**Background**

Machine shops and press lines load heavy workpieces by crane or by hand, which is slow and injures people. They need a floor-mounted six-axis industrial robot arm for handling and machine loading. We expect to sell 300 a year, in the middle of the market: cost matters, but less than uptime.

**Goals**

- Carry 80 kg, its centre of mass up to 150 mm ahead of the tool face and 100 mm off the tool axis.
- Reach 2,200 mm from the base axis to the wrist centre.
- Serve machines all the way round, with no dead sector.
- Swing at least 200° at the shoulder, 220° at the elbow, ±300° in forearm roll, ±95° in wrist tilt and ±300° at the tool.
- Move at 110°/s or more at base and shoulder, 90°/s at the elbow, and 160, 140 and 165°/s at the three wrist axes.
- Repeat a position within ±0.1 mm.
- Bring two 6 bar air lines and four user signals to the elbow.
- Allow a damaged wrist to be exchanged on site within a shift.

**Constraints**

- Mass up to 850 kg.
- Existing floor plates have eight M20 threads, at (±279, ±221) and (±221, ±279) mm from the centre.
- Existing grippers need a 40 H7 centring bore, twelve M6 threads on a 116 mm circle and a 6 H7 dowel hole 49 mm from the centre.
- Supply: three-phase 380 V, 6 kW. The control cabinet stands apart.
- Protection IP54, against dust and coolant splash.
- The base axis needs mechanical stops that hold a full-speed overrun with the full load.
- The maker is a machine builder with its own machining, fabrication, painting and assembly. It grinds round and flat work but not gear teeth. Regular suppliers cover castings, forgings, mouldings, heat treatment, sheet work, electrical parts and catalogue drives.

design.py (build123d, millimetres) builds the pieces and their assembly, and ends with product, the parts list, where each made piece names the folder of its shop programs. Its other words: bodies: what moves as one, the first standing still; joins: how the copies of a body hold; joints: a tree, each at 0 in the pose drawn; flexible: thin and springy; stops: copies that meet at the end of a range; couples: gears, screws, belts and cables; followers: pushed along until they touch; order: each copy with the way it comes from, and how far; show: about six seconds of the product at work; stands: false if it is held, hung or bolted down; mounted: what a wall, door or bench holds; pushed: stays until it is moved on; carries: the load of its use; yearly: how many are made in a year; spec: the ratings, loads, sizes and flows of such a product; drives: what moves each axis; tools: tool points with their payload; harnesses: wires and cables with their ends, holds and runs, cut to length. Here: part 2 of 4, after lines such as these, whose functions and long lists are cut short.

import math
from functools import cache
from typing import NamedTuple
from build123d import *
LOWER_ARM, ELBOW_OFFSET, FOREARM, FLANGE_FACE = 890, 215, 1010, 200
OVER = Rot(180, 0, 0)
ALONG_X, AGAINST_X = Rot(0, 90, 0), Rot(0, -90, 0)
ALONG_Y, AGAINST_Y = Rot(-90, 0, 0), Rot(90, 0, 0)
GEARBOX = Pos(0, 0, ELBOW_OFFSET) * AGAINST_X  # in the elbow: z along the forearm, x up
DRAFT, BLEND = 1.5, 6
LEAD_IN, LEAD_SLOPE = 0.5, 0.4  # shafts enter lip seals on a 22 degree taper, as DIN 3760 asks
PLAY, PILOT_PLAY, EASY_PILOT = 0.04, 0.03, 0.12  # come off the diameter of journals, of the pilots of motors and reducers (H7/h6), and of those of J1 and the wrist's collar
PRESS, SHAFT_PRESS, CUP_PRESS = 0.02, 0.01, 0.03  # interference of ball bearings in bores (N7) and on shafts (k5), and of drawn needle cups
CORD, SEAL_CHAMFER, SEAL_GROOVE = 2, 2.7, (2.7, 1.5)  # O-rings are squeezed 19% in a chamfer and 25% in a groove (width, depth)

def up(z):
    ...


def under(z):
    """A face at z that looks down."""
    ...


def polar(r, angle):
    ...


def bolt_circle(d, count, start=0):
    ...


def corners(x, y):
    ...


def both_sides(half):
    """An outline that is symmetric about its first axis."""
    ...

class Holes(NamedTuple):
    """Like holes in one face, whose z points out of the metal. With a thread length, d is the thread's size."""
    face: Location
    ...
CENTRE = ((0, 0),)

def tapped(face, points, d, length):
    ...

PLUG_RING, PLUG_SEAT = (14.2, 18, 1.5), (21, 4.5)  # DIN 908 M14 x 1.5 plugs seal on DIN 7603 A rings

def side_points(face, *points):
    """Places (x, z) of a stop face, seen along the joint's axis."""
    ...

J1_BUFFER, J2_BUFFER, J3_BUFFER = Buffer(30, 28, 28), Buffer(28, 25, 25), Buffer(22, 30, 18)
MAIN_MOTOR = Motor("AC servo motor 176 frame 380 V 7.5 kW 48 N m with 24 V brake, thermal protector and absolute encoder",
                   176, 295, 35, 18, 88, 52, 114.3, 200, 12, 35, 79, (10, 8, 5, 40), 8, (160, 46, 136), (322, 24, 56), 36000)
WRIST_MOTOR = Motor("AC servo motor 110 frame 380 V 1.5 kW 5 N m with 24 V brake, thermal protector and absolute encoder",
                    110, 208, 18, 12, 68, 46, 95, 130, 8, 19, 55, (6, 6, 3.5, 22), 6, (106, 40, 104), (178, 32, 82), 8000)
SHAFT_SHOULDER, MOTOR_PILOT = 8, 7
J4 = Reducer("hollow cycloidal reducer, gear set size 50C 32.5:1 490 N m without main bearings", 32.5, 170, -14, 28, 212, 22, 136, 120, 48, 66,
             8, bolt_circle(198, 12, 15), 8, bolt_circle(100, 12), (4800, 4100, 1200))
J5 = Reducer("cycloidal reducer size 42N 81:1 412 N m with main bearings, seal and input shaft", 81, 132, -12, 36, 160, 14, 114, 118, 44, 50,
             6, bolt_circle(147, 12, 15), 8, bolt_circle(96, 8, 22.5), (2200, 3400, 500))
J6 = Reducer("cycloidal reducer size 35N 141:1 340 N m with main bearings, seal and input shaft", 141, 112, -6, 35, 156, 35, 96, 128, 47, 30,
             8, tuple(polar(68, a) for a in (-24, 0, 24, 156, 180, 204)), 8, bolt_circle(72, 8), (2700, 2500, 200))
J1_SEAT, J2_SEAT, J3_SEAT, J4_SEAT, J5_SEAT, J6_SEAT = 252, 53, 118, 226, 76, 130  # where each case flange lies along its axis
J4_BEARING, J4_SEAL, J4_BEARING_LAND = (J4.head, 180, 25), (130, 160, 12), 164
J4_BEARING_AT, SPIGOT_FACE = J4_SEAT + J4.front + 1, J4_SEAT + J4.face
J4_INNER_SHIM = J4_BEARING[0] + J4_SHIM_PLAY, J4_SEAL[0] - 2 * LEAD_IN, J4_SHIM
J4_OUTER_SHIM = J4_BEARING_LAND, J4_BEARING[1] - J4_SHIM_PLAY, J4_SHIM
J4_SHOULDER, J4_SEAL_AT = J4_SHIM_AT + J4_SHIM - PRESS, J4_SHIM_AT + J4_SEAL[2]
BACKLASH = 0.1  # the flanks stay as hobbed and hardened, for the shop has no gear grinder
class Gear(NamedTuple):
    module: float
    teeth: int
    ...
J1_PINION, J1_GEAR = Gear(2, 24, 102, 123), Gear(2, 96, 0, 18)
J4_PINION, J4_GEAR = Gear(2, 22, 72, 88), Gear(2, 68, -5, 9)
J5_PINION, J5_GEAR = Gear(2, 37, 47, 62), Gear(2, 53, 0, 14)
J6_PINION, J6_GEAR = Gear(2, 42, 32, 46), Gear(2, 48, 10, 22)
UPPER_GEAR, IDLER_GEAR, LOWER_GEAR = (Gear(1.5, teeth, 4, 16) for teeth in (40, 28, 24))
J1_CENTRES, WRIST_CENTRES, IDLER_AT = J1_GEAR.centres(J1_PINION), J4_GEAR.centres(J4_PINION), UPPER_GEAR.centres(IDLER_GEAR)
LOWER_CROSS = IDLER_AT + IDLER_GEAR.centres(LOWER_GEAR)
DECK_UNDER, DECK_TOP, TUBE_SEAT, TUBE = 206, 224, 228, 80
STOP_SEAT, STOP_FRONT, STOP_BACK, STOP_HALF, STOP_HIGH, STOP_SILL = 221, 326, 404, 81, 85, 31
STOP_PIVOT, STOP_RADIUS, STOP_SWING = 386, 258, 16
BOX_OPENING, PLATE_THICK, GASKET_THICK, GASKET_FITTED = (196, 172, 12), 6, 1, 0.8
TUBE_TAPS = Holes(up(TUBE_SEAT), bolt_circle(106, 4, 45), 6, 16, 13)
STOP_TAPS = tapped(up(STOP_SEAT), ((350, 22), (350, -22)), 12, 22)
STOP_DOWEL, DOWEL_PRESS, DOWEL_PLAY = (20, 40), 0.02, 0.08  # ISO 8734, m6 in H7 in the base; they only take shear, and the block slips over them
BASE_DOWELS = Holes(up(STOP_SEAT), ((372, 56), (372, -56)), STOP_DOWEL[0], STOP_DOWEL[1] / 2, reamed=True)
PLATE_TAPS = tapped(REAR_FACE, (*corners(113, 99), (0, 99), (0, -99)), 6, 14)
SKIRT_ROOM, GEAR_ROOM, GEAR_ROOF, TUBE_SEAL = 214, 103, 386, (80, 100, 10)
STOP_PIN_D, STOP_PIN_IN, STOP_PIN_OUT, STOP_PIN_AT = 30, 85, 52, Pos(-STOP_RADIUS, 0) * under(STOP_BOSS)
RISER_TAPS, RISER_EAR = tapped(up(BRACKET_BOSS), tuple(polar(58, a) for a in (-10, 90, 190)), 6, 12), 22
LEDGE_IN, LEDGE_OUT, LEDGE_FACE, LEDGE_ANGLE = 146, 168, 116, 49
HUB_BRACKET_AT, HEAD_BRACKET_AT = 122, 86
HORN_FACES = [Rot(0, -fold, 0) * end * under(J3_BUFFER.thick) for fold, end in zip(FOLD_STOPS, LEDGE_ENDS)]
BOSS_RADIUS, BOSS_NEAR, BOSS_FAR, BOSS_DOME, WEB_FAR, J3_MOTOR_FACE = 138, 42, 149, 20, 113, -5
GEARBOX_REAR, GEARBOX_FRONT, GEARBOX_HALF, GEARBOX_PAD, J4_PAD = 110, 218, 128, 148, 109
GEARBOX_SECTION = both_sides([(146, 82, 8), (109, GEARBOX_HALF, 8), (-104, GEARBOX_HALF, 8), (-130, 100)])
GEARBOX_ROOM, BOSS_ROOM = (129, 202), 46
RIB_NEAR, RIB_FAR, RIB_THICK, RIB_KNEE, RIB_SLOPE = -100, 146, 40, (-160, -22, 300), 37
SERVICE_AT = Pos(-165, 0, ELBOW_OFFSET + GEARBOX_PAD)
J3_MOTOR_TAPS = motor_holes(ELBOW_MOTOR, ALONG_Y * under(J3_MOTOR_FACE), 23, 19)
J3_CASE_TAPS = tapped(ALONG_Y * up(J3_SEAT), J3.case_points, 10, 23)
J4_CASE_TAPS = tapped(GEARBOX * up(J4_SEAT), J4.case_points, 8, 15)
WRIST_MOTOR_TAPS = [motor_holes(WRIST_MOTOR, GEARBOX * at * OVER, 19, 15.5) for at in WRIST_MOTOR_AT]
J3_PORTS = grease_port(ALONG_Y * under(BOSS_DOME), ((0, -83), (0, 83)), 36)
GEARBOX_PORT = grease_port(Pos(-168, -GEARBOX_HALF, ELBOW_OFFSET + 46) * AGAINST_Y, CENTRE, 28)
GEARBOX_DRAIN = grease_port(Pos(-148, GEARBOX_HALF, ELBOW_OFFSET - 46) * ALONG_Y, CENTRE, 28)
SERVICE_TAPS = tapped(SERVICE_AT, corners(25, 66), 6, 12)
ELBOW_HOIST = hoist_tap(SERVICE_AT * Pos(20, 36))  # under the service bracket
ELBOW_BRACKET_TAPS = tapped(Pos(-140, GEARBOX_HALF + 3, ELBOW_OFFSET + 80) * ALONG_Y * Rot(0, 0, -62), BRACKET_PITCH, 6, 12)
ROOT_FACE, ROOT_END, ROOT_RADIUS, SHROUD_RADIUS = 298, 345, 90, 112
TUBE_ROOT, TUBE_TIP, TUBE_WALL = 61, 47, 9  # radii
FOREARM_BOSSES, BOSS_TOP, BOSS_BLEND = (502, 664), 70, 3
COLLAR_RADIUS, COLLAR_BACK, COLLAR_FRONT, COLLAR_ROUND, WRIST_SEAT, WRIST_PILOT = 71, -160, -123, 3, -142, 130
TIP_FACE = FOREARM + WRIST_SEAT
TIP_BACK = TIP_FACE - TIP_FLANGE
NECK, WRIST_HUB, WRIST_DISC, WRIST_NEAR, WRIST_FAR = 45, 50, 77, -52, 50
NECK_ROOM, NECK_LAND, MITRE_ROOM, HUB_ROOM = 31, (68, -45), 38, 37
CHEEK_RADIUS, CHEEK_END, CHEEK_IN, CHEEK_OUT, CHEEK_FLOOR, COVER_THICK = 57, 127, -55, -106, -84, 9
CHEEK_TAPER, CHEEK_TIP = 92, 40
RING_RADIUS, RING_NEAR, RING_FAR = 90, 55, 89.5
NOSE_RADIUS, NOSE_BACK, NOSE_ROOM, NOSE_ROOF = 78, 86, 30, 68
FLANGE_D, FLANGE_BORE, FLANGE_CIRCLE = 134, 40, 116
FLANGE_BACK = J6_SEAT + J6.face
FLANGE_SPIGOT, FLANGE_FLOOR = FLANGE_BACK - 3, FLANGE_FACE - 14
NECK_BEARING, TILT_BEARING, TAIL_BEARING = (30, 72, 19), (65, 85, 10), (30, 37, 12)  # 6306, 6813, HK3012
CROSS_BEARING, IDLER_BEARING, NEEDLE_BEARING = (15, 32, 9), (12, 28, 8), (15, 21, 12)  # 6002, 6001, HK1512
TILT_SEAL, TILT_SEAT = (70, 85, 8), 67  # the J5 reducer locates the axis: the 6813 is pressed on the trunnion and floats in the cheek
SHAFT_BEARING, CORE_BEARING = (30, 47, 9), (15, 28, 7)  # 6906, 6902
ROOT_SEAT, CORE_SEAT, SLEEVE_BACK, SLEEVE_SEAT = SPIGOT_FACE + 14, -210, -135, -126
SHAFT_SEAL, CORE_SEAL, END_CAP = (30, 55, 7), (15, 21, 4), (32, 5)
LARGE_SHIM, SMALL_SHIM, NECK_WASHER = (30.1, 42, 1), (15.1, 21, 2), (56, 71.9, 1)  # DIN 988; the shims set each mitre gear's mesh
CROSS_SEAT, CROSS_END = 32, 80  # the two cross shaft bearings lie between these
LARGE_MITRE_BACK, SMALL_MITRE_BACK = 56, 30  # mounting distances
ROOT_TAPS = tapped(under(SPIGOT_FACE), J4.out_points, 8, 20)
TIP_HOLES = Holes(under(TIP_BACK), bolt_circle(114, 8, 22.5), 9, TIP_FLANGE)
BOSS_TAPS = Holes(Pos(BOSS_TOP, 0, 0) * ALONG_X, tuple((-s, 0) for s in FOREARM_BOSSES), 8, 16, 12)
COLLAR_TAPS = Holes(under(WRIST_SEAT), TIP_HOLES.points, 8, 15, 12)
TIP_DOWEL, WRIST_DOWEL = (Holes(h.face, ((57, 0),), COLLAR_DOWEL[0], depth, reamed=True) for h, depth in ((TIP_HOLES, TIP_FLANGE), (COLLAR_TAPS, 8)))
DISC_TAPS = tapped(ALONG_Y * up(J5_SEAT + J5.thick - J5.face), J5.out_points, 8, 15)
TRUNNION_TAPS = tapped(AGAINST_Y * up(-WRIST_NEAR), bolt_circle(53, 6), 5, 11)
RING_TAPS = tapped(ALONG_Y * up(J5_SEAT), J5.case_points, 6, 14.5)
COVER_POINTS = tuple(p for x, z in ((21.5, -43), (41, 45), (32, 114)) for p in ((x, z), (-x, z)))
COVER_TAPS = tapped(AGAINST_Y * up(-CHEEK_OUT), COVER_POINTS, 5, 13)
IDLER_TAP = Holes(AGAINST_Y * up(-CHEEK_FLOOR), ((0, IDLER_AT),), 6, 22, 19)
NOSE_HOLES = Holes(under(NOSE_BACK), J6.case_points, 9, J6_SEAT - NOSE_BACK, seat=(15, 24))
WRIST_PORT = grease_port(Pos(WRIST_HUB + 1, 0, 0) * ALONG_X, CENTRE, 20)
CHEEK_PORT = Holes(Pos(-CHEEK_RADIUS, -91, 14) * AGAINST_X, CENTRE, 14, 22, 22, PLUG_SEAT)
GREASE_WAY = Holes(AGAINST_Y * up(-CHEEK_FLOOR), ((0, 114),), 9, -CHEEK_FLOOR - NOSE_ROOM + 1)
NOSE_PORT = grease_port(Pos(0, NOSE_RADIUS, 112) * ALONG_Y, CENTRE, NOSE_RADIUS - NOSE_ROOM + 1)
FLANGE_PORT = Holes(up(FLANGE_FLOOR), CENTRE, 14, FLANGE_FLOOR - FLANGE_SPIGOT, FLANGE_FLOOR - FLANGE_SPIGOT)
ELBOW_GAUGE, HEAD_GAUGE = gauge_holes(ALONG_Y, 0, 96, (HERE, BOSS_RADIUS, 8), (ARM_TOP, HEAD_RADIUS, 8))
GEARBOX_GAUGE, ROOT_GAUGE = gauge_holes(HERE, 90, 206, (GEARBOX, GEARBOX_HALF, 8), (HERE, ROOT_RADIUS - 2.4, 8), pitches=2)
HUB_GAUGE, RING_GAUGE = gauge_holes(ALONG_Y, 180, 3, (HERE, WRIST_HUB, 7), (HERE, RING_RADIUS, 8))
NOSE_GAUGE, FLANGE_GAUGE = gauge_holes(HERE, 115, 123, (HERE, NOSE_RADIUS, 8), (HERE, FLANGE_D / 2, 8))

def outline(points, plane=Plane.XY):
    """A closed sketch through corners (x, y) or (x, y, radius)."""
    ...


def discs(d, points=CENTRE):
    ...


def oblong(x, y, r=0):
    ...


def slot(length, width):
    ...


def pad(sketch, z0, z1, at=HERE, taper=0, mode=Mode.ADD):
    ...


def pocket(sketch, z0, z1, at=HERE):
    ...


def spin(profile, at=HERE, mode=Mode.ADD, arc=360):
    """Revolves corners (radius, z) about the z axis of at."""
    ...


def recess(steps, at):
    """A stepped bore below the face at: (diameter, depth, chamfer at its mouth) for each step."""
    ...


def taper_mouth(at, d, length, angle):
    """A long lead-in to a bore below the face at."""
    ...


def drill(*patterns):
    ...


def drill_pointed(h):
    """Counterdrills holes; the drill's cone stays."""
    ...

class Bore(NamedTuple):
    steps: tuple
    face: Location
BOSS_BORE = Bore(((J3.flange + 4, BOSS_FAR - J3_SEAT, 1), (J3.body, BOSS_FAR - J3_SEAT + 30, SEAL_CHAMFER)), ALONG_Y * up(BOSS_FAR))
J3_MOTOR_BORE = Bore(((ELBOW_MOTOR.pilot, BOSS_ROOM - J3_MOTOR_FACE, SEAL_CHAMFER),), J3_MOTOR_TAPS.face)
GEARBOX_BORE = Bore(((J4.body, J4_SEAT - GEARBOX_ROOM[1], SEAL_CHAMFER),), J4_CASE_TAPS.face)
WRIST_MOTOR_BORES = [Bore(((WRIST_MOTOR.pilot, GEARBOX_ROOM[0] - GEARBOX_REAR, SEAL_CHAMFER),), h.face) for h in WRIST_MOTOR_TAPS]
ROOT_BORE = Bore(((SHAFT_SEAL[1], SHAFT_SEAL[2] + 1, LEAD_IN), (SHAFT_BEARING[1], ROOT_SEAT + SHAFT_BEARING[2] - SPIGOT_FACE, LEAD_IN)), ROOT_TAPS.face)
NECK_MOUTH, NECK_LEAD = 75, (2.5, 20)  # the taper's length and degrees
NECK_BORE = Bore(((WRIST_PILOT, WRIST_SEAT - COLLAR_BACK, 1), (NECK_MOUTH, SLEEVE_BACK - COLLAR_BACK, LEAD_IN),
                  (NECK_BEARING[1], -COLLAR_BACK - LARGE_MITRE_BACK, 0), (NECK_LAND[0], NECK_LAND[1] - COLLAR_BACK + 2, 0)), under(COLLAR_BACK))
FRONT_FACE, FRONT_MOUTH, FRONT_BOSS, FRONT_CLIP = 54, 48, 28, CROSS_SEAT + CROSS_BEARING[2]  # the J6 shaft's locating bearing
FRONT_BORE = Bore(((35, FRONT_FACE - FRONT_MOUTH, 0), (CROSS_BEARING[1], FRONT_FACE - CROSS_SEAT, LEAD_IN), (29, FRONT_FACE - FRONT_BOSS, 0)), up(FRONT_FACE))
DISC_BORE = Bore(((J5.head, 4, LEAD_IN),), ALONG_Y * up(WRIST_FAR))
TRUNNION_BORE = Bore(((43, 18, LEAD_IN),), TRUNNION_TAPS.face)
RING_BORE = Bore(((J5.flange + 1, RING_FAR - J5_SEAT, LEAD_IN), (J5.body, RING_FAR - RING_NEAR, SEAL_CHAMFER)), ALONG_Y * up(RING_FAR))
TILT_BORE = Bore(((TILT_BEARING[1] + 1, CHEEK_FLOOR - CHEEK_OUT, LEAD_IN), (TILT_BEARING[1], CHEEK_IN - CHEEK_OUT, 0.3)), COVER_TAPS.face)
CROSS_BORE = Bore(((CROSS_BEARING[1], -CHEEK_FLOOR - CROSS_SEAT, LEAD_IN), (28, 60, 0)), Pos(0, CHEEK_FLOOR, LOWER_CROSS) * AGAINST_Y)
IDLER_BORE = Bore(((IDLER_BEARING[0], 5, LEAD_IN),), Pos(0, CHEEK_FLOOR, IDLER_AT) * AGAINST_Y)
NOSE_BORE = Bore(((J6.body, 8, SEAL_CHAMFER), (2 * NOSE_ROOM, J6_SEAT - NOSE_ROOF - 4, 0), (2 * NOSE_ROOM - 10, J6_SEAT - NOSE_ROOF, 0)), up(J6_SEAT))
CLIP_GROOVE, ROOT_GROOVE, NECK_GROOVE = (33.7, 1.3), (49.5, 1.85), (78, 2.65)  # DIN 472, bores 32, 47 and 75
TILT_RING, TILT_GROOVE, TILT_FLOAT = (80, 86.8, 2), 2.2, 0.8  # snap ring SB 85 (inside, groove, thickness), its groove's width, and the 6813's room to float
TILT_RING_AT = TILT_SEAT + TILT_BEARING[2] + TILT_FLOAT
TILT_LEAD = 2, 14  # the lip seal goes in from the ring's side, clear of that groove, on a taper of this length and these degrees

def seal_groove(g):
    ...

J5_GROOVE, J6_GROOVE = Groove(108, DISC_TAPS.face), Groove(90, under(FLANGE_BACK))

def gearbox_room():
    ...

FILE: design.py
@cache
def elbow_casting():
    chin, heel, touch = (-GEARBOX_FRONT, ELBOW_OFFSET - 126), ELBOW_OFFSET - 130, polar(BOSS_RADIUS - 0.5, 213)
    run_out = [polar(BOSS_RADIUS - inset, angle) for inset, angle in ((2, 226), (4, 240), (RIB_THICK - 2, 262), (RIB_THICK, 242), (RIB_THICK, 222))]  # the rib dies into the boss
    with BuildPart() as rib:
        pad(outline([(-GEARBOX_FRONT, heel + 50), (*chin, 10), RIB_KNEE, touch, *run_out,
                     (-GEARBOX_FRONT + RIB_THICK + 8, heel, 26), (-GEARBOX_REAR - 4, heel), (-GEARBOX_REAR - 4, heel + 50)]), -RIB_FAR, 50 - RIB_NEAR, AGAINST_Y)
        split(bisect_by=Plane((0, RIB_NEAR, heel), z_dir=(0, *polar(1, RIB_SLOPE))))
        fillet(rib.faces().sort_by(lambda f: f.normal_at().Y)[0].edges(), BLEND)
        split(bisect_by=Plane.XZ.offset(-RIB_NEAR), keep=Keep.BOTTOM)
        spin([(0, WEB_FAR), (LEDGE_OUT + 4, WEB_FAR), (LEDGE_OUT + 62, RIB_FAR), (0, RIB_FAR)], ALONG_Y, Mode.SUBTRACT)
    with BuildPart() as p:
        pad(outline(GEARBOX_SECTION), GEARBOX_REAR, GEARBOX_FRONT, GEARBOX)
        fillet(p.faces().sort_by(Axis.X)[0].edges(), 4)
        add(rib.part)
        pad(outline([(-GEARBOX_FRONT + 20, heel + 10), polar(BOSS_RADIUS - 10, 213), polar(BOSS_RADIUS - 3, 75), (-GEARBOX_REAR - 4, 160)]), -WEB_FAR, -BOSS_NEAR - 6, AGAINST_Y)
        spin([(0, BOSS_DOME), (100, BOSS_DOME, 8), (108, BOSS_NEAR - 6, 10), (BOSS_RADIUS, BOSS_NEAR, 8), (BOSS_RADIUS, BOSS_FAR), (0, BOSS_FAR)], ALONG_Y)
        pad(oblong(141, 141, 18), -BOSS_DOME, -J3_MOTOR_FACE, AGAINST_Y, 5)
        spin([(0, GEARBOX_FRONT - 1), (116, GEARBOX_FRONT - 1), (116, GEARBOX_FRONT), (J4_PAD, GEARBOX_FRONT, 6), (J4_PAD, J4_SEAT), (0, J4_SEAT)], GEARBOX)
        pad(oblong(84, 156, 6), -10, 0, SERVICE_AT)
        pad(oblong(24, 44, 6), -8, 0, ELBOW_BRACKET_TAPS.face)
        pad(outline([*side_points(HORN_FACES[0], (-24, 0), (15, 0), (15, -25)), *side_points(HORN_FACES[1], (15, -25), (15, 0), (-24, 0))]),
            -RIB_FAR, 20 - WEB_FAR, AGAINST_Y)
        # Rooms for the wrist gears, the J6 shaft's end and the J3 reducer
        pocket(gearbox_room(), *GEARBOX_ROOM, GEARBOX)
        spin([(18, -1), (36, -1), (35, 6, 2), (18.5, 6, 2)], GEARBOX * up(GEARBOX_ROOM[0]))  # keeps the inner motor screws' holes blind
        spin([(0, -5), (13, -5, 3), (15, 0), (0, 0)], GEARBOX * up(GEARBOX_ROOM[0]), Mode.SUBTRACT)
        spin([(0, J3_MOTOR_FACE), (51, J3_MOTOR_FACE), (51, BOSS_ROOM), (60, BOSS_ROOM), (92, 50, 8), (102, 62, 6), (103, J3_SEAT - 30), (0, J3_SEAT - 30)], ALONG_Y, Mode.SUBTRACT)
    return p.part


def make_elbow_housing():
    with BuildPart() as p:
        add(elbow_casting())
        for bore in (BOSS_BORE, J3_MOTOR_BORE, GEARBOX_BORE, *WRIST_MOTOR_BORES):
            recess(*bore)
        drill(J3_MOTOR_TAPS, J3_CASE_TAPS, J4_CASE_TAPS, *WRIST_MOTOR_TAPS, J3_PORTS, GEARBOX_PORT, GEARBOX_DRAIN, SERVICE_TAPS, ELBOW_BRACKET_TAPS,
              ELBOW_GAUGE, GEARBOX_GAUGE, ELBOW_HOIST)
    return p.part


FOREARM_SIDE = [(ROOT_RADIUS, ROOT_FACE), (ROOT_RADIUS - 4, ROOT_END, 4), (TUBE_ROOT, ROOT_END + 2, 8), (TUBE_TIP, TIP_BACK)]
FOREARM_ROOM = [(TUBE_TIP - 16, TIP_FACE), (TUBE_TIP - 16, TIP_BACK - 4), (TUBE_TIP - TUBE_WALL, TIP_BACK - 24),
                (TUBE_ROOT - TUBE_WALL, ROOT_END + 10, 12), (20, ROOT_END - 22, 6), (20, SPIGOT_FACE)]
SPIGOT, SEAL_TRACK, TRACK_LEAD = (J4_BEARING[0] - PILOT_PLAY) / 2, J4_SEAL[0] / 2, 1
FOREARM_SPIGOT = [(SPIGOT - LEAD_IN, SPIGOT_FACE), (SPIGOT, SPIGOT_FACE + LEAD_IN), (SPIGOT, J4_SHOULDER), (SEAL_TRACK - LEAD_IN, J4_SHOULDER),
                  (SEAL_TRACK, J4_SHOULDER + TRACK_LEAD), (SEAL_TRACK, ROOT_FACE)]
FOREARM_BOSS = [(0, -24), (13, -24), (10, 0, 1.5), (0, 0)]


def forearm_outside(profile):
    with BuildPart() as p:
        spin(profile)
        for at in BOSS_TAPS.places():
            spin(FOREARM_BOSS, at)
            fillet(p.edges(Select.NEW), BOSS_BLEND)
    return p.part


def make_forearm():
    pilot = (WRIST_PILOT - EASY_PILOT) / 2
    with BuildPart() as p:
        add(forearm_outside([(0, SPIGOT_FACE), *FOREARM_SPIGOT, *FOREARM_SIDE, (pilot, TIP_BACK), (pilot, TIP_FACE - LEAD_IN), (pilot - LEAD_IN, TIP_FACE), (0, TIP_FACE)]))
        spin([(0, TIP_FACE), *FOREARM_ROOM, (0, SPIGOT_FACE)], mode=Mode.SUBTRACT)
        recess(*ROOT_BORE)
        pocket(discs(ROOT_GROOVE[0]), ROOT_SEAT - ROOT_GROOVE[1], ROOT_SEAT)
        drill(ROOT_TAPS, TIP_HOLES, TIP_DOWEL, BOSS_TAPS, ROOT_GAUGE)
    return p.part


@cache
def wrist_body_outside():
    with BuildPart() as p:
        spin([(0, COLLAR_BACK), (COLLAR_RADIUS, COLLAR_BACK), (COLLAR_RADIUS, COLLAR_FRONT - 1, 4), (NECK + 5, COLLAR_FRONT, 7),
              (NECK, -80, 60), (NECK, 0), (0, 0)])
        spin([(0, WRIST_NEAR), (WRIST_HUB - 6, WRIST_NEAR), (WRIST_HUB, WRIST_NEAR + 8, 8), (WRIST_HUB, 14, 20), (WRIST_HUB + 7, 26, 10),
              (WRIST_HUB + 7, 39.5, 3), (WRIST_DISC, 41.5, 5), (WRIST_DISC, WRIST_FAR), (0, WRIST_FAR)], ALONG_Y)
        spin([(0, -8), (15, -8), (13, 0), (0, 0)], WRIST_PORT.face)
    return p.part


@cache
def wrist_body_room():
    with BuildPart() as p:
        spin([(0, COLLAR_BACK), (NECK_ROOM, COLLAR_BACK), (NECK_ROOM, NECK_LAND[1]), (MITRE_ROOM - 2.5, NECK_LAND[1] + 1.5), (MITRE_ROOM, -38, 6),
              (MITRE_ROOM, -22, 10), (NECK_ROOM, 0), (0, 0)])
        spin([(0, WRIST_NEAR + 17), (HUB_ROOM, WRIST_NEAR + 17, 4), (HUB_ROOM, WRIST_FAR), (0, WRIST_FAR)], ALONG_Y)
        spin([(0, FRONT_BOSS), (20, FRONT_BOSS, 2), (22, HUB_ROOM + 1), (0, HUB_ROOM + 1)], mode=Mode.SUBTRACT)
    return p.part

def make_wrist_body():
    with BuildPart() as p:
        add(wrist_body_outside())
        fillet(p.faces().sort_by(Axis.Z)[0].edges(), COLLAR_ROUND)
        add(wrist_body_room(), mode=Mode.SUBTRACT)
        for bore in (NECK_BORE, DISC_BORE, TRUNNION_BORE, FRONT_BORE):
            recess(*bore)
        pocket(discs(CLIP_GROOVE[0]), FRONT_CLIP, FRONT_CLIP + CLIP_GROOVE[1])
        pocket(discs(NECK_GROOVE[0]), SLEEVE_BACK - NECK_GROOVE[1], SLEEVE_BACK)
        taper_mouth(under(SLEEVE_BACK), NECK_BEARING[1], *NECK_LEAD)
        seal_groove(J5_GROOVE)
        drill(COLLAR_TAPS, WRIST_DOWEL, DISC_TAPS, TRUNNION_TAPS, WRIST_PORT, HUB_GAUGE)
    return p.part


def cheek_outline():
    with BuildSketch() as s:
        Circle(CHEEK_RADIUS)
        side = [(CHEEK_RADIUS, 0), (CHEEK_RADIUS, CHEEK_TAPER, 30), (CHEEK_TIP, CHEEK_END, 6)]
        add(outline([*side, *((-p[0], *p[1:]) for p in reversed(side))]))
    return s.sketch


def spur_room():
    return Pos(0, IDLER_AT) * Rot(0, 0, 90) * slot(LOWER_CROSS + 54, 54)


@cache
def tilting_casting():
    with BuildPart() as cheek:
        pad(cheek_outline(), -CHEEK_IN, -CHEEK_OUT, AGAINST_Y)
        fillet(cheek.faces().sort_by(Axis.Y)[-1].edges(), 3)
    with BuildPart() as p:
        spin([(0, NOSE_ROOF - 6), (NOSE_ROOM - 6, NOSE_ROOF - 6), (NOSE_ROOM + 5, NOSE_ROOF - 2, 4), (NOSE_ROOM + 6, NOSE_BACK, 4),
              (NOSE_RADIUS, NOSE_BACK, 16), (NOSE_RADIUS, J6_SEAT + 20), (0, J6_SEAT + 20)])
        add(cheek.part)
        fillet(p.edges(Select.NEW), 5)
        split(bisect_by=Plane.XY.offset(J6_SEAT), keep=Keep.BOTTOM)
        pad(discs(50), 20, -CHEEK_IN, up(LOWER_CROSS) * AGAINST_Y)
        spin([(0, RING_NEAR), (RING_RADIUS, RING_NEAR, 3), (RING_RADIUS, RING_FAR), (0, RING_FAR)], ALONG_Y)
        pad(outline([polar(RING_RADIUS - 3, 35), (44, 100), (-44, 100), polar(RING_RADIUS - 3, 145)]), -RING_NEAR - 9, -RING_NEAR, AGAINST_Y)
    return p.part


def make_tilting_housing():
    with BuildPart() as p:
        add(tilting_casting())
        pocket(spur_room(), -CHEEK_FLOOR, -CHEEK_OUT, AGAINST_Y)
        for bore in (RING_BORE, TILT_BORE, CROSS_BORE, IDLER_BORE, NOSE_BORE):
            recess(*bore)
        pocket(discs(CLIP_GROOVE[0]), CROSS_END, CROSS_END + CLIP_GROOVE[1], up(LOWER_CROSS) * AGAINST_Y)
        pocket(discs(TILT_RING[1]), TILT_RING_AT, TILT_RING_AT + TILT_GROOVE, AGAINST_Y)
        taper_mouth(ALONG_Y * up(CHEEK_IN), TILT_SEAL[1], *TILT_LEAD)
        drill(RING_TAPS, COVER_TAPS, IDLER_TAP, NOSE_HOLES, CHEEK_PORT, GREASE_WAY, NOSE_PORT, RING_GAUGE, NOSE_GAUGE)
    return p.part


# ================================================================ turned pieces
class Turned(NamedTuple):
    """Steps (diameter, z at which it ends) from start on, outside and in the bore; every outer corner is chamfered."""
    start: float
    outside: tuple
    bore: tuple = ()
    edge: float = LEAD_IN
    lead: tuple = ()  # a long taper in place of a chamfer: step, 0 at its start or 1 at its end, length
    mouth: float = 0  # another chamfer at the bore's start

    def side(self, steps, sign):
        points, z = [], self.start
        for k, (d, end) in enumerate(steps):
            edge = self.edge if sign > 0 or d > 14.5 else 0  # small bores are only deburred
            before, after = (min(edge, max(0, sign * (d - steps[n][0]) / 4)) if 0 <= n < len(steps) else edge for n in (k - 1, k + 1))
            cuts = [(before, before), (after, after)]
            if sign > 0 and self.lead[:1] == (k,):
                cuts[self.lead[1]] = LEAD_SLOPE * self.lead[2], self.lead[2]
            if sign < 0 and k == 0 and self.mouth:
                cuts[0] = self.mouth, self.mouth
            points += [(d / 2 - sign * cuts[0][0], z), (d / 2, z + cuts[0][1])] if d and before else [(d / 2, z)]
            points += [(d / 2, end - cuts[1][1]), (d / 2 - sign * cuts[1][0], end)] if d and after else [(d / 2, end)]
            z = end
        return points

    @property
    def end(self):
        return self.outside[-1][1]

    def profile(self):
        return self.side(self.outside, 1) + self.side(self.bore or ((0, self.end),), -1)[::-1]


def set_screw_tap(hub, bore, z, d):
    """Opposite the keyway."""
    return Holes(Pos(-hub / 2, 0, z) * AGAINST_X, CENTRE, d, (hub - bore) / 2 + 1, (hub - bore) / 2 + 1)


# Gears, shafts and what carries them
TUBE_SHAFT, TUBE_SHAFT_BORE, CORE_SHAFT = 30, 20, 15
TUBE_KEY, CORE_KEY = (8, 5, 3, 18), (5, 5, 3, 14)  # DIN 6885 A and B: width, height, depth in the shaft, length


class Mitre(NamedTuple):
    module: float
    teeth: int
    face: float
    back: float
    hub: float
    bore: float
    key: tuple
    set_screw: tuple  # from the apex, thread

    @property
    def tap(self):
        return set_screw_tap(self.hub, self.bore, *self.set_screw)

    @property
    def front(self):
        """From the apex to the flat inside the teeth."""
        cone = self.module * self.teeth / math.sqrt(2)
        return (1 - self.face / cone) * (cone + 2 * self.module) / math.sqrt(2)


LARGE_MITRE = Mitre(2, 32, 12, LARGE_MITRE_BACK, 43, TUBE_SHAFT, TUBE_KEY, (40.5, 5))
SMALL_MITRE = Mitre(1.5, 26, 8, SMALL_MITRE_BACK, 26, CORE_SHAFT, CORE_KEY, (25.5, 4))
# The long shafts stay in the forearm: a 6906 in its root locates the J5 shaft, and a 6902 in the J5 coupling the J6 shaft; toward the elbow both float in
# needle bearings. The wrist comes off at its collar as a sealed unit, whose two splined stub shafts plug into the long shafts' greased couplings.
# The 6306 in the neck locates the J5 stub, and a 6002 in the front wall the J6 stub. Every wheel and locating bearing lies between rings or shoulders.
J5_GEAR_SEAT, J6_GEAR_SEAT, J5_GEAR_HUB, J4_GEAR_WEB, TAIL_SEAT = 157, 133, (5, 26), 14, 1.5
NECK_SEAT = -LARGE_MITRE_BACK - LARGE_SHIM[2] - NECK_BEARING[2]
J5_SPLINE, J6_SPLINE, HOB_RUN_OUT, SPLINE_MOUTH = Gear(0.8, 32, -163, -143, 0.06), Gear(0.7, 18, -182, -167, 0.06), 10, 1.5
TUBE_SHAFT_ENDS, CORE_SHAFT_ENDS, SHAFT_LEAD = (158, FOREARM + CORE_SEAT), (130, FOREARM + J6_SPLINE.z0 - 3), (0.35, 1.5)
TUBE_CLIP, CORE_CLIP, CLIP_PLAY = (29.2, 33.8, 1.5), (14.3, 19.5, 1), 0.05  # snap ring SW 30 and DIN 471 15: groove, outside, thickness
TUBE_CLIPS_AT = J5_GEAR_SEAT + J5_GEAR_HUB[0] - TUBE_CLIP[2], J5_GEAR_SEAT + J5_GEAR_HUB[1], ROOT_SEAT - TUBE_CLIP[2], ROOT_SEAT + SHAFT_BEARING[2]
CORE_CLIPS_AT = J6_GEAR_SEAT - CORE_CLIP[2], J6_GEAR_SEAT + J6_GEAR.z1, FOREARM + CORE_SEAT - CORE_CLIP[2]
J5_STUB_CLIPS_AT = SLEEVE_SEAT - TUBE_CLIP[2], SLEEVE_SEAT + SHAFT_BEARING[2], NECK_SEAT - LARGE_SHIM[2] - TUBE_CLIP[2], -LARGE_MITRE.front
J6_STUB_CLIPS_AT = SMALL_MITRE.front - CORE_CLIP[2], FRONT_CLIP
CROSS_KEYS_AT, J1_GEAR_AT, J4_GEAR_AT, SPUR_AT = (22.5, 89.5), 364, 188, CROSS_END + 2
COUPLING_KEY_AT, J5_STUB_KEY_AT, J6_STUB_KEY_AT = CORE_SEAT - 21, -45, CROSS_KEYS_AT[0]
TUBE_KEYS_AT, CORE_KEYS_AT = (J5_GEAR_SEAT + sum(J5_GEAR_HUB) / 2, FOREARM + COUPLING_KEY_AT), (J6_GEAR_SEAT + 11,)
NEEDLE_SEAT = Holes(under(TUBE_SHAFT_ENDS[0]), CENTRE, NEEDLE_BEARING[1] - CUP_PRESS, NEEDLE_BEARING[2] + CORE_SEAL[2] + 2, reamed=True)  # takes a seal, then a bearing
RING_ROOM = Holes(up(TUBE_SHAFT_ENDS[1]), CENTRE, 24, 3)  # clears the J6 shaft's ring
J5_STUB_END, J6_STUB_END = -22, 44
J5_STUB = Turned(J5_SPLINE.z0, ((J5_SPLINE.tip, J5_SPLINE.z1), (23, J5_SPLINE.z1 + HOB_RUN_OUT), (TUBE_SHAFT + SHAFT_PRESS, J5_STUB_END)),
                 ((17, J5_STUB_END - NEEDLE_SEAT.depth), (NEEDLE_SEAT.d, J5_STUB_END)), lead=(2, 0, 2))
J6_STUB = Turned(J6_SPLINE.z0, ((J6_SPLINE.tip, J6_SPLINE.z1), (10.5, J6_SPLINE.z1 + HOB_RUN_OUT), (CORE_SHAFT + SHAFT_PRESS, J6_STUB_END)), lead=(2, 0, 1.6))
J5_COUPLING = Turned(CORE_SEAT - 34, ((44, CORE_SEAT + 10), (36, J5_SPLINE.z1 - 1)),
                     ((TUBE_SHAFT + 0.02, CORE_SEAT), (CORE_BEARING[1], CORE_SEAT + CORE_BEARING[2]), (J5_SPLINE.hub_bore, J5_SPLINE.z1 - 1)))
J6_COUPLING = Turned(CORE_SEAT + CORE_BEARING[2], ((19, CORE_SEAT + CORE_BEARING[2] + 2), (22, J6_SPLINE.z1)),
                     ((CORE_SHAFT - PRESS, J6_SPLINE.z0 - 2), (J6_SPLINE.hub_bore, J6_SPLINE.z1)))
COUPLING_KEYWAY_END, J5_COUPLING_TAP = CORE_SEAT - 10, set_screw_tap(44, TUBE_SHAFT, COUPLING_KEY_AT, 5)
COUPLING_PIN, COUPLING_PIN_AT = (4, 20), up(CORE_SEAT + 16) * ALONG_X  # ISO 2338
COUPLING_PIN_HOLE, CORE_PIN_HOLE = (Holes(up(z) * COUPLING_PIN_AT * up(d / 2), CENTRE, COUPLING_PIN[0], d, reamed=True)
                                    for z, d in ((0, J6_COUPLING.outside[1][0]), (FOREARM, CORE_SHAFT)))
KEYWAY_RELIEF = 4  # a groove in which the slotting tool runs out of a blind keyway
PINIONS = {J1_PINION: Turned(SHAFT_SHOULDER, ((54, 85), (41, J1_PINION.z0), (J1_PINION.tip, J1_PINION.z1)), ((35, 81), (9, 113), (14.5, J1_PINION.z1))),
           J4_PINION: Turned(SHAFT_SHOULDER, ((32, J4_PINION.z0), (J4_PINION.tip, J4_PINION.z1)), ((19, 57), (6.6, 80), (11, J4_PINION.z1))),
           J5_PINION: Turned(SHAFT_SHOULDER, ((32, J5_PINION.z0), (J5_PINION.tip, J5_PINION.z1)), ((19, 57), (6.6, J5_PINION.z1))),
           J6_PINION: Turned(SHAFT_SHOULDER, ((32, J6_PINION.z0), (J6_PINION.tip, J6_PINION.z1), (32, 62)), ((19, 57), (6.6, 62)))}
J1_GEAR_BLANK = Turned(0, ((J1_GEAR.tip, J1_GEAR.z1),), ((96, J1_GEAR.z1),))
J4_GEAR_BLANK = Turned(J4_GEAR.z0, ((J4_GEAR.tip, J4_GEAR.z1), (78, 20)), ((70, 0), (34, TAIL_SEAT), (TAIL_BEARING[1] - CUP_PRESS, J4_GEAR_WEB), (J4.hollow, 20)))
J5_GEAR_BLANK = Turned(0, ((J5_GEAR.tip, J5_GEAR.z1), (44, J5_GEAR_HUB[1])), ((42, J5_GEAR_HUB[0]), (TUBE_SHAFT + 0.02, J5_GEAR_HUB[1])))
J6_GEAR_BLANK = Turned(0, ((31, J6_GEAR.z0), (J6_GEAR.tip, J6_GEAR.z1)), ((CORE_SHAFT + 0.02, J6_GEAR.z1),))
UPPER_BLANK, LOWER_BLANK = (Turned(0, ((24, g.z0), (g.tip, g.z1)), ((CORE_SHAFT + 0.02, g.z1),)) for g in (UPPER_GEAR, LOWER_GEAR))
IDLER_BLANK = Turned(IDLER_GEAR.z0, ((IDLER_GEAR.tip, IDLER_GEAR.z1),), ((24, IDLER_GEAR.z0 + 2), (IDLER_BEARING[1] - PRESS, IDLER_GEAR.z1)))
J1_GEAR_HOLES = Holes(up(J1_GEAR.z1), bolt_circle(118, 6), 6.6, J1_GEAR.z1, seat=(11, 7))
J4_GEAR_HOLES = Holes(under(0), bolt_circle(56, 6), 5.5, J4_GEAR_WEB)
J5_GEAR_TAP, J6_GEAR_TAP = set_screw_tap(44, TUBE_SHAFT, 19, 5), set_screw_tap(31, CORE_SHAFT, 5, 4)
CROSS_SHAFT = Turned(14, ((CORE_SHAFT + SHAFT_PRESS, CROSS_SEAT + CROSS_BEARING[2]), (19, CROSS_END - CROSS_BEARING[2]), (CORE_SHAFT + SHAFT_PRESS, SPUR_AT + UPPER_GEAR.z1 - 0.5)))
CROSS_SHAFT_TAP = tapped(up(CROSS_SHAFT.end), CENTRE, 6, 15)
IDLER_PIN = Turned(79.5, ((12 - PLAY, -CHEEK_FLOOR), (16, 88), (IDLER_BEARING[0], 95.5)), ((6.6, 95.5),), 0.3)
TRUNNION = Turned(29, ((43 - EASY_PILOT, -WRIST_NEAR), (TILT_SEAL[0], TILT_SEAT), (TILT_BEARING[0] + SHAFT_PRESS, TILT_SEAT + TILT_BEARING[2]), (42, -CHEEK_FLOOR)),
                  ((28, CROSS_SEAT), (CROSS_BEARING[1], -CHEEK_FLOOR)), lead=(1, 0, 5))
TRUNNION_GROOVE, TRUNNION_GROOVE_AT = 39.8, 45
TRUNNION_HOLES = Holes(up(TILT_SEAT + TILT_BEARING[2]), TRUNNION_TAPS.points, 5.5, TILT_SEAT + TILT_BEARING[2] + WRIST_NEAR)
SPACER = Turned(0, ((20, 2),), ((CORE_SHAFT + 0.1, 2),), 0)
NECK_SEAL_AT, SLEEVE_GROOVE, SLEEVE_GROOVE_AT = -98, 68.8, -98
NECK_SLEEVE = Turned(SLEEVE_BACK, ((NECK_BEARING[1] - PLAY, NECK_SEAT),),
                     ((SHAFT_BEARING[1], NECK_SEAL_AT), (SHAFT_SEAL[1], NECK_SEAL_AT + SHAFT_SEAL[2] + 1), (62, NECK_SEAT)))
TUBE_WAY = 70
CABLE_TUBE = Turned(DECK_UNDER - 2, ((TUBE - PLAY, TUBE_SEAT), (122, TUBE_SEAT + 6), (TUBE + 3, GEAR_ROOF - 8), (TUBE, GEAR_ROOF + 13)), ((TUBE_WAY, GEAR_ROOF + 13),), 1, (3, 1, 6))
TUBE_BUSH = Turned(-6, ((TUBE - 2, 0), (TUBE_WAY + 0.1, 16)), ((58, 16),), 2.5)  # keeps the harness off the tube's mouths
CABLE_TUBE_HOLES = Holes(up(TUBE_SEAT + 6), TUBE_TAPS.points, 6.6, 6)

SHROUD_BACK, SHROUD_FRONT, SHROUD_WALL = 252, 296, 4
SHROUD = Turned(SHROUD_BACK, ((2 * SHROUD_RADIUS, SHROUD_FRONT),), ((2 * (SHROUD_RADIUS - SHROUD_WALL), J4_SEAL_AT), (2 * ROOT_RADIUS + 4, SHROUD_FRONT)), 1.5, mouth=LEAD_IN)
SHROUD_HOLES = [Holes(Rot(0, 0, a) * Pos(SHROUD_RADIUS, 0, 268) * ALONG_X, CENTRE, 5.5, SHROUD_WALL + 1) for a in (60, 90, 120)]
J4_HOUSING = Turned(J4_SEAT + J4.thick, ((J4.flange, SHROUD_BACK), (SHROUD.bore[0][0] - EASY_PILOT, J4_SEAL_AT)),
                    ((J4_BEARING[1], J4_SHOULDER), (J4_SEAL[1], J4_SEAL_AT)), mouth=SEAL_CHAMFER)
J4_HOUSING_HOLES = Holes(up(J4_HOUSING.end), J4.case_points, 9, J4_HOUSING.end - J4_HOUSING.start, seat=(14, 9))
SHROUD_TAPS = [tapped(h.face * up(-SHROUD_WALL), CENTRE, 5, 8) for h in SHROUD_HOLES]
TILT_COVER = Turned(J5_SEAT + J5.thick, ((178, 110), (40, 120)), ((J5.body, 105), (0, 120)), SEAL_CHAMFER)
TILT_COVER_HOLES = Holes(up(110), J5.case_points, 6.6, 20, seat=(11, 6.5))
TILT_COVER_PORT = Holes(up(TILT_COVER.end), CENTRE, 14, 15, 15, PLUG_SEAT)
TOOL_FLANGE = Turned(FLANGE_SPIGOT, ((50 - PLAY, FLANGE_BACK), (FLANGE_D, FLANGE_FACE)), ((0, FLANGE_FLOOR), (FLANGE_BORE, FLANGE_FACE)), 1)
TOOL_TAPS = tapped(up(FLANGE_FACE), bolt_circle(FLANGE_CIRCLE, 12, 10), 6, 12)
TOOL_DOWEL = Holes(up(FLANGE_FACE), (polar(49, -80),), 6, 10, reamed=True)
FLANGE_TAPS = tapped(under(FLANGE_BACK), J6.out_points, 8, 13)
STOP_PIN = Turned(-STOP_PIN_IN, ((STOP_PIN_D + 0.04, STOP_PIN_OUT),), edge=1.5)  # H7/s6


def half_gap(module, teeth, r, backlash=BACKLASH):
    """Half the angle of an involute tooth gap at radius r, in degrees."""
    def involute(a):
        return math.tan(a) - a
    pitch, pressure = module * teeth / 2, math.radians(20)
    roll = math.acos(min(1, pitch * math.cos(pressure) / r))
    return math.degrees((math.pi * module / 2 + backlash) / (2 * pitch) - involute(pressure) + involute(roll))


def tooth_gaps(g):
    """A tooth stands on +x."""
    pitch = g.module * g.teeth / 2
    root, tip = pitch - 1.25 * g.module, pitch + 1.2 * g.module
    low = max(root, pitch * math.cos(math.radians(20)))
    left, right = ([polar(r, side * half_gap(g.module, g.teeth, r, g.backlash)) for r in (root, low, pitch, tip)] for side in (1, -1))
    with BuildSketch() as gap:
        with BuildLine():
            ThreePointArc(*left[1:])
            ThreePointArc(*right[1:])
            Line(left[3], right[3])
            Polyline(*([left[1], left[0], right[0], right[1]] if low > root else [left[0], right[0]]))
        make_face()
    with BuildSketch() as s:
        with PolarLocations(0, g.teeth, 180 / g.teeth):
            add(gap.sketch)
    return s.sketch


def keyway_top(bore, key):
    return round(bore / 2 + key[1] - key[2] + 0.3, 1)


def keyway(bore, key, z0, z1):
    top = keyway_top(bore, key)
    pocket(oblong(top, key[0]), z0, z1, Pos(top / 2, 0))


def gear_wheel(blank, gear):
    spin(blank.profile())
    pocket(tooth_gaps(gear), gear.z0, gear.z1)


def pinion_keyway_end(m):
    return SHAFT_SHOULDER + m.key[3] + 5


def relief_size(bore, key):
    return math.ceil(math.hypot(2 * keyway_top(bore, key), key[0]))


def make_pinion(gear, m):
    with BuildPart() as p:
        gear_wheel(PINIONS[gear], gear)
        keyway(m.shaft, m.key, SHAFT_SHOULDER, pinion_keyway_end(m))
        pocket(discs(relief_size(m.shaft, m.key)), pinion_keyway_end(m), pinion_keyway_end(m) + KEYWAY_RELIEF)
    return p.part


def make_j1_pinion():
    return make_pinion(J1_PINION, MAIN_MOTOR)


def make_j4_pinion():
    return make_pinion(J4_PINION, WRIST_MOTOR)


def make_j5_pinion():
    return make_pinion(J5_PINION, WRIST_MOTOR)


def make_j6_pinion():
    return make_pinion(J6_PINION, WRIST_MOTOR)


def make_j1_gear():
    with BuildPart() as p:
        gear_wheel(J1_GEAR_BLANK, J1_GEAR)
        drill(J1_GEAR_HOLES)
    return p.part


def make_j4_gear():
    with BuildPart() as p:
        gear_wheel(J4_GEAR_BLANK, J4_GEAR)
        drill(J4_GEAR_HOLES)
    return p.part


def make_j5_gear():
    with BuildPart() as p:
        gear_wheel(J5_GEAR_BLANK, J5_GEAR)
        keyway(TUBE_SHAFT, TUBE_KEY, 0, J5_GEAR_BLANK.end)
        drill(J5_GEAR_TAP)
    return p.part


def make_j6_gear():
    with BuildPart() as p:
        gear_wheel(J6_GEAR_BLANK, J6_GEAR)
        keyway(CORE_SHAFT, CORE_KEY, 0, J6_GEAR_BLANK.end)
        drill(J6_GEAR_TAP)
    return p.part


def make_upper_gear():
    with BuildPart() as p:
        gear_wheel(UPPER_BLANK, UPPER_GEAR)
        keyway(CORE_SHAFT, CORE_KEY, 0, UPPER_BLANK.end)
    return p.part


def make_lower_gear():
    with BuildPart() as p:
        gear_wheel(LOWER_BLANK, LOWER_GEAR)
        keyway(CORE_SHAFT, CORE_KEY, 0, LOWER_BLANK.end)
    return p.part


def make_idler_gear():
    with BuildPart() as p:
        gear_wheel(IDLER_BLANK, IDLER_GEAR)
    return p.part


def key_at(shaft, z):
    return Pos(shaft / 2, 0, z) * ALONG_X


def key_seat_length(key):
    """A square-ended key lies between the keyway's round ends."""
    return key[3] + key[0] * (key == CORE_KEY)


def key_seats(shaft, key, places):
    """End-milled keyways on +x."""
    for z in places:
        pocket(slot(key_seat_length(key), key[0]), -key[2], 1, key_at(shaft, z))


def long_shaft(d, ends, clip, clips_at):
    r, (drop, lead) = d / 2, SHAFT_LEAD
    grooves = [p for z in clips_at for z0, z1 in [(z - CLIP_PLAY, z + clip[2] + CLIP_PLAY)] for p in ((r, z0), (clip[0] / 2, z0), (clip[0] / 2, z1), (r, z1))]
    spin([(0, ends[0]), (r - drop, ends[0]), (r, ends[0] + lead), *grooves, (r, ends[1] - lead), (r - drop, ends[1]), (0, ends[1])])


def make_j5_shaft():
    with BuildPart() as p:
        long_shaft(TUBE_SHAFT, TUBE_SHAFT_ENDS, TUBE_CLIP, TUBE_CLIPS_AT)
        pocket(discs(TUBE_SHAFT_BORE), *TUBE_SHAFT_ENDS)
        drill(NEEDLE_SEAT)
        drill_pointed(RING_ROOM)
        key_seats(TUBE_SHAFT, TUBE_KEY, TUBE_KEYS_AT)
    return p.part


def make_j6_shaft():
    with BuildPart() as p:
        long_shaft(CORE_SHAFT, CORE_SHAFT_ENDS, CORE_CLIP, CORE_CLIPS_AT)
        key_seats(CORE_SHAFT, CORE_KEY, CORE_KEYS_AT)
        drill(CORE_PIN_HOLE)
    return p.part


def stub_shaft(blank, spline, key, key_z, clip, clips_at):
    d = round(blank.outside[-1][0])
    with BuildPart() as p:
        gear_wheel(blank, spline)
        key_seats(d, key, [key_z])
        for z in clips_at:
            pocket(discs(d + 1) - discs(clip[0]), z - CLIP_PLAY, z + clip[2] + CLIP_PLAY)
    return p.part


def make_j5_stub_shaft():
    return stub_shaft(J5_STUB, J5_SPLINE, TUBE_KEY, J5_STUB_KEY_AT, TUBE_CLIP, J5_STUB_CLIPS_AT)


def make_j6_stub_shaft():
    return stub_shaft(J6_STUB, J6_SPLINE, CORE_KEY, J6_STUB_KEY_AT, CORE_CLIP, J6_STUB_CLIPS_AT)


def spline_section(g):
    """The broach for a splined hub; a groove lies on +x."""
    half = 180 / g.teeth
    flank = [(r, half - half_gap(g.module, g.teeth, r, 0)) for h in (-0.6, 0, 0.6, 1.25) for r in [g.module * (g.teeth / 2 + h)]]
    return [polar(r, 2 * half * k - angle) for k in range(g.teeth) for r, angle in both_sides(flank)]


def splined_hub(blank, spline):
    spin(blank.profile())
    recess(((spline.hub_bore, 2, SPLINE_MOUTH),), up(blank.end))
    pocket(outline(spline_section(spline)), blank.start, blank.end)


def make_j5_coupling():
    with BuildPart() as p:
        splined_hub(J5_COUPLING, J5_SPLINE)
        keyway(TUBE_SHAFT, TUBE_KEY, J5_COUPLING.start, COUPLING_KEYWAY_END)
        pocket(discs(relief_size(TUBE_SHAFT, TUBE_KEY)), COUPLING_KEYWAY_END, COUPLING_KEYWAY_END + KEYWAY_RELIEF)
        drill(J5_COUPLING_TAP)
    return p.part


def make_j6_coupling():
    with BuildPart() as p:
        splined_hub(J6_COUPLING, J6_SPLINE)
        drill(COUPLING_PIN_HOLE)
    return p.part


@cache
def make_cross_shaft():
    with BuildPart() as p:
        spin(CROSS_SHAFT.profile())
        key_seats(CORE_SHAFT, CORE_KEY, CROSS_KEYS_AT)
        drill(CROSS_SHAFT_TAP)
    return p.part


def make_trunnion():
    with BuildPart() as p:
        spin(TRUNNION.profile())
        pocket(discs(CLIP_GROOVE[0]), CROSS_END, CROSS_END + CLIP_GROOVE[1])
        pocket(discs(TILT_BEARING[0]) - discs(TRUNNION_GROOVE), TRUNNION_GROOVE_AT, TRUNNION_GROOVE_AT + SEAL_GROOVE[0])
        drill(TRUNNION_HOLES)
    return p.part


def turned_piece(shape, *holes):
    with BuildPart() as p:
        spin(shape.profile())
        drill(*holes)
    return p.part


def make_idler_pin():
    return turned_piece(IDLER_PIN)


@cache
def make_spacer():
    return turned_piece(SPACER)


def make_neck_sleeve():
    with BuildPart() as p:
        spin(NECK_SLEEVE.profile())
        pocket(discs(NECK_BEARING[1]) - discs(SLEEVE_GROOVE), SLEEVE_GROOVE_AT, SLEEVE_GROOVE_AT + SEAL_GROOVE[0])
    return p.part


@cache
def make_tube_bush():
    return turned_piece(TUBE_BUSH)


def make_cable_tube():
    return turned_piece(CABLE_TUBE, CABLE_TUBE_HOLES)


def make_j4_bearing_housing():
    return turned_piece(J4_HOUSING, J4_HOUSING_HOLES, *SHROUD_TAPS)


def shim(bore, outside, thick):
    with BuildPart() as p:
        pad(discs(outside), 0, thick)
        pocket(discs(bore), 0, thick)
    return p.part


def make_j4_inner_shim():
    return shim(*J4_INNER_SHIM)


def make_j4_outer_shim():
    return shim(*J4_OUTER_SHIM)


def make_j4_shroud():
    return turned_piece(SHROUD, *SHROUD_HOLES)


def make_j5_cover():
    return turned_piece(TILT_COVER, TILT_COVER_HOLES, TILT_COVER_PORT)


def make_tool_flange():
    with BuildPart() as p:
        spin(TOOL_FLANGE.profile())
        seal_groove(J6_GROOVE)
        drill(TOOL_TAPS, TOOL_DOWEL, FLANGE_TAPS, FLANGE_PORT, FLANGE_GAUGE)
    return p.part


def make_stop_pin():
    return turned_piece(STOP_PIN)


# ================================================================ milled and sheet pieces
COVER_ROUND = 3
COVER_HOLES = Holes(up(COVER_THICK), COVER_POINTS, 5.5, COVER_THICK, seat=(10, 5))
# A full-speed overrun of J1 (2.6 kJ, and 0.6 in the rotor) squeezes a buffer until the lever's anvil meets the post, at 20 degrees. The arm's spring
# takes 0.4 kJ, and the lever (7.3 kN m fully plastic) the rest by bending 22 degrees of the 29 that would let the pin pass; it is then renewed.
# It so limits the load to 100 kN: 1200 MPa in the hardened pin, 250 MPa in the pin's seat, 300 kN on the post.
LEVER_WIDTH, LEVER_HIGH, LEVER_LENGTH, BUFFER_AT = 30, 50, 154, Pos(-72, 0, 26)
ANVIL_ENDS, ANVIL_SWING, ANVIL_ROOT = (28, 48), 20, 8  # from the pivot; degrees; blend
LEVER_HEEL, HEEL_PLAY, STOP_STEP, POST_ROUND = 48, 0.2, 380, 2  # the heel bears between the posts and spares the pivot

PIVOT_D, PIVOT_LENGTH, PIVOT_SUNK = 20, 40, 5  # ISO 7379
BLOCK_DOWELS = [Bore(((round(STOP_DOWEL[0] + DOWEL_PRESS + DOWEL_PLAY, 2), BASE_DOWELS.depth + 1, LEAD_IN),), Pos(x, y) * OVER) for x, y in BASE_DOWELS.points]
STOP_HOLES = Holes(up(STOP_SILL), STOP_TAPS.points, 13.5, STOP_SILL, seat=(20, 15))
PIVOT_TAP = Holes(up(STOP_SILL), ((STOP_PIVOT, 0),), 16, STOP_SILL, STOP_SILL, (PIVOT_D, PIVOT_SUNK))
LEVER_EYE = Holes(up(LEVER_HIGH), CENTRE, PIVOT_D, LEVER_HIGH, seat=(32, LEVER_HIGH - PIVOT_LENGTH + PIVOT_SUNK + 0.2), reamed=True)
LEVER_TAPS = Holes(BUFFER_AT * ALONG_Y * up(LEVER_WIDTH / 2), CENTRE, 6, LEVER_WIDTH, LEVER_WIDTH)
SERVICE_BOX, SERVICE_WALL, SERVICE_WINDOW = (120, 156, 60), 3, (126, 36, 8)
SERVICE_FRONT = Pos(-SERVICE_BOX[0] / 2, 0, SERVICE_BOX[2] / 2) * AGAINST_X
SERVICE_SOCKET_AT = SERVICE_FRONT * Pos(0, 34)
SERVICE_AIR = Holes(SERVICE_FRONT, ((0, -10), (0, -48)), 14.5, SERVICE_WALL)
SERVICE_SOCKET_HOLE = Holes(SERVICE_SOCKET_AT, CENTRE, 22, SERVICE_WALL)
SERVICE_SOCKET_TAPS = Holes(SERVICE_SOCKET_AT, corners(13, 13), 3, SERVICE_WALL, SERVICE_WALL)
SERVICE_HOLES = Holes(up(SERVICE_WALL), SERVICE_TAPS.points, 6.6, SERVICE_WALL)
SERVICE_ACCESS = Holes(up(SERVICE_BOX[2]), SERVICE_TAPS.points, 12, SERVICE_WALL)  # for the driver
SERVICE_SPARES = [Holes(SERVICE_ACCESS.face, ((25, y),), d, SERVICE_WALL) for y, d in ((-28, 6.6), (12, 12))]  # for the user's valves and leads

# Connector plate and what it carries
PLATE_SIZE, SOCKETS_AT, SOCKET_CUTOUT = (242, 214, 6), ((24, 52), (24, -52)), (82, 35, 2)  # heavy-duty housings, size 16B
HATCH_SIZE, HATCH_THICK, HATCH_OPENING, HATCH_ON_PLATE = (68, 160, 6), 4, (54, 130, 3), Pos(-69, 0)
BOARD_SIZE, BOARD_POINTS, STANDOFF = (50, 124, 1.6), corners(20, 57), 10
CELL_HOLDER_AT, CELL_HOLDER_POINTS = -19, ((6, 23.2), (-6, -23.2))
PLATE_HOLES = Holes(up(PLATE_THICK), PLATE_TAPS.points, 6.6, PLATE_THICK)
PLATE_AIR = Holes(up(PLATE_THICK), ((72, 14), (72, -14)), 14.5, PLATE_THICK)
SOCKET_TAPS = Holes(up(PLATE_THICK), tuple((x + u, y + v) for x, y in SOCKETS_AT for u, v in corners(51.5, 16)), 4, PLATE_THICK, PLATE_THICK)
HATCH_TAPS = Holes(HATCH_ON_PLATE * up(PLATE_THICK), corners(22, 73), 4, PLATE_THICK, PLATE_THICK)
HATCH_HOLES = Holes(up(HATCH_THICK), HATCH_TAPS.points, 4.5, HATCH_THICK)
STANDOFF_HOLES = Holes(up(HATCH_THICK), BOARD_POINTS, 4.2, HATCH_THICK)
EARTH_LUG, LOCK_WASHER = 1, (6.4, 11, 0.7)  # the harness's ring terminal lies under the washer
EARTH_TAP = Holes(Pos(86, 74) * OVER, CENTRE, 6, PLATE_THICK, PLATE_THICK)

# The cables twist with J1 inside a riser on the turntable, which stands clear of the motor; a seal grips them at its top
RISER, RISER_WALL, RISER_MOUTH, RISER_TOP, RISER_AT = 60, 2, 1.5, 820, Pos(6, 6)  # its mouths are rounded for the cables and the seal
RISER_FOOT, RISER_FOOT_SHORT, RISER_FOOT_THICK, RISER_SEAL_IN = 67, 50, 3, 30  # the foot is short toward the motor's pedestal
RISER_HOLES = Holes(up(RISER_FOOT_THICK), RISER_TAPS.points, 6.6, RISER_FOOT_THICK)


class Clamp(NamedTuple):
    """A harness clamp, DIN 3015-1."""
    group: int
    bore: float
    high: float
    wide: float
    pitch: float

    @property
    def points(self):
        return (0, self.pitch / 2), (0, -self.pitch / 2)

    @property
    def taps(self):
        return Holes(Pos(self.high + CLAMP_PLATE, 0) * ALONG_X, self.points, 6, 10, 10)


# The clamps' brackets: from the screws to the clamp's face, the tongue's height, and the clamp
BUNDLE_CLAMP, SLEEVE_CLAMP, CLAMP_LONG, CLAMP_PLATE = Clamp(5, 33.7, 58, 71, 52), Clamp(4, 26.9, 42, 59, 40), 30, 3
BASE_BRACKET, TABLE_BRACKET, ELBOW_BRACKET = (40, 50, BUNDLE_CLAMP), (36, 340, BUNDLE_CLAMP), (127, 145, SLEEVE_CLAMP)
HUB_BRACKET, HEAD_BRACKET = (HUB_BRACKET_AT - SLEEVE_CLAMP.high / 2, 80, SLEEVE_CLAMP), (HEAD_BRACKET_AT - SLEEVE_CLAMP.high / 2, 65, SLEEVE_CLAMP)
BRACKET_SHEET, BRACKET_BEND, BRACKET_HEEL = 6, 10, 9
MARK_SIZE = (34, 22, 2)


def make_gear_cover():
    with BuildPart() as p:
        pad(cheek_outline(), 0, COVER_THICK)
        fillet(p.faces().sort_by(Axis.Z)[-1].edges(), COVER_ROUND)
        drill(COVER_HOLES)
    return p.part


def make_cover_gasket():
    with BuildPart() as p:
        pad(cheek_outline(), 0, GASKET_THICK)
        for opening in (spur_room(), discs(80), discs(5.5, COVER_POINTS)):
            pocket(opening, 0, GASKET_THICK)
    return p.part


def stop_gap(past=0):
    """The lever's buffers lie flat on these flanks at the end of its swing."""
    half, slope = (LEVER_WIDTH / 2 + J1_BUFFER.thick) / math.cos(math.radians(STOP_SWING)), math.tan(math.radians(STOP_SWING))
    heel = (LEVER_HEEL + HEEL_PLAY) / 2
    return both_sides([(STOP_FRONT - past, half + (STOP_PIVOT - STOP_FRONT + past) * slope), (STOP_STEP, half + (STOP_PIVOT - STOP_STEP) * slope, 8),
                       (STOP_STEP, heel), (STOP_BACK + past, heel)])


def make_stop_block():
    with BuildPart() as p:
        pad(oblong(STOP_BACK - STOP_FRONT, 2 * STOP_HALF, 4), 0, STOP_HIGH, Pos((STOP_FRONT + STOP_BACK) / 2, 0))
        fillet(p.faces().sort_by(Axis.Z)[-1].edges(), POST_ROUND)
        pocket(outline(stop_gap(1)), STOP_SILL, STOP_HIGH)
        for bore in BLOCK_DOWELS:
            recess(*bore)
        drill(STOP_HOLES, PIVOT_TAP)
    return p.part
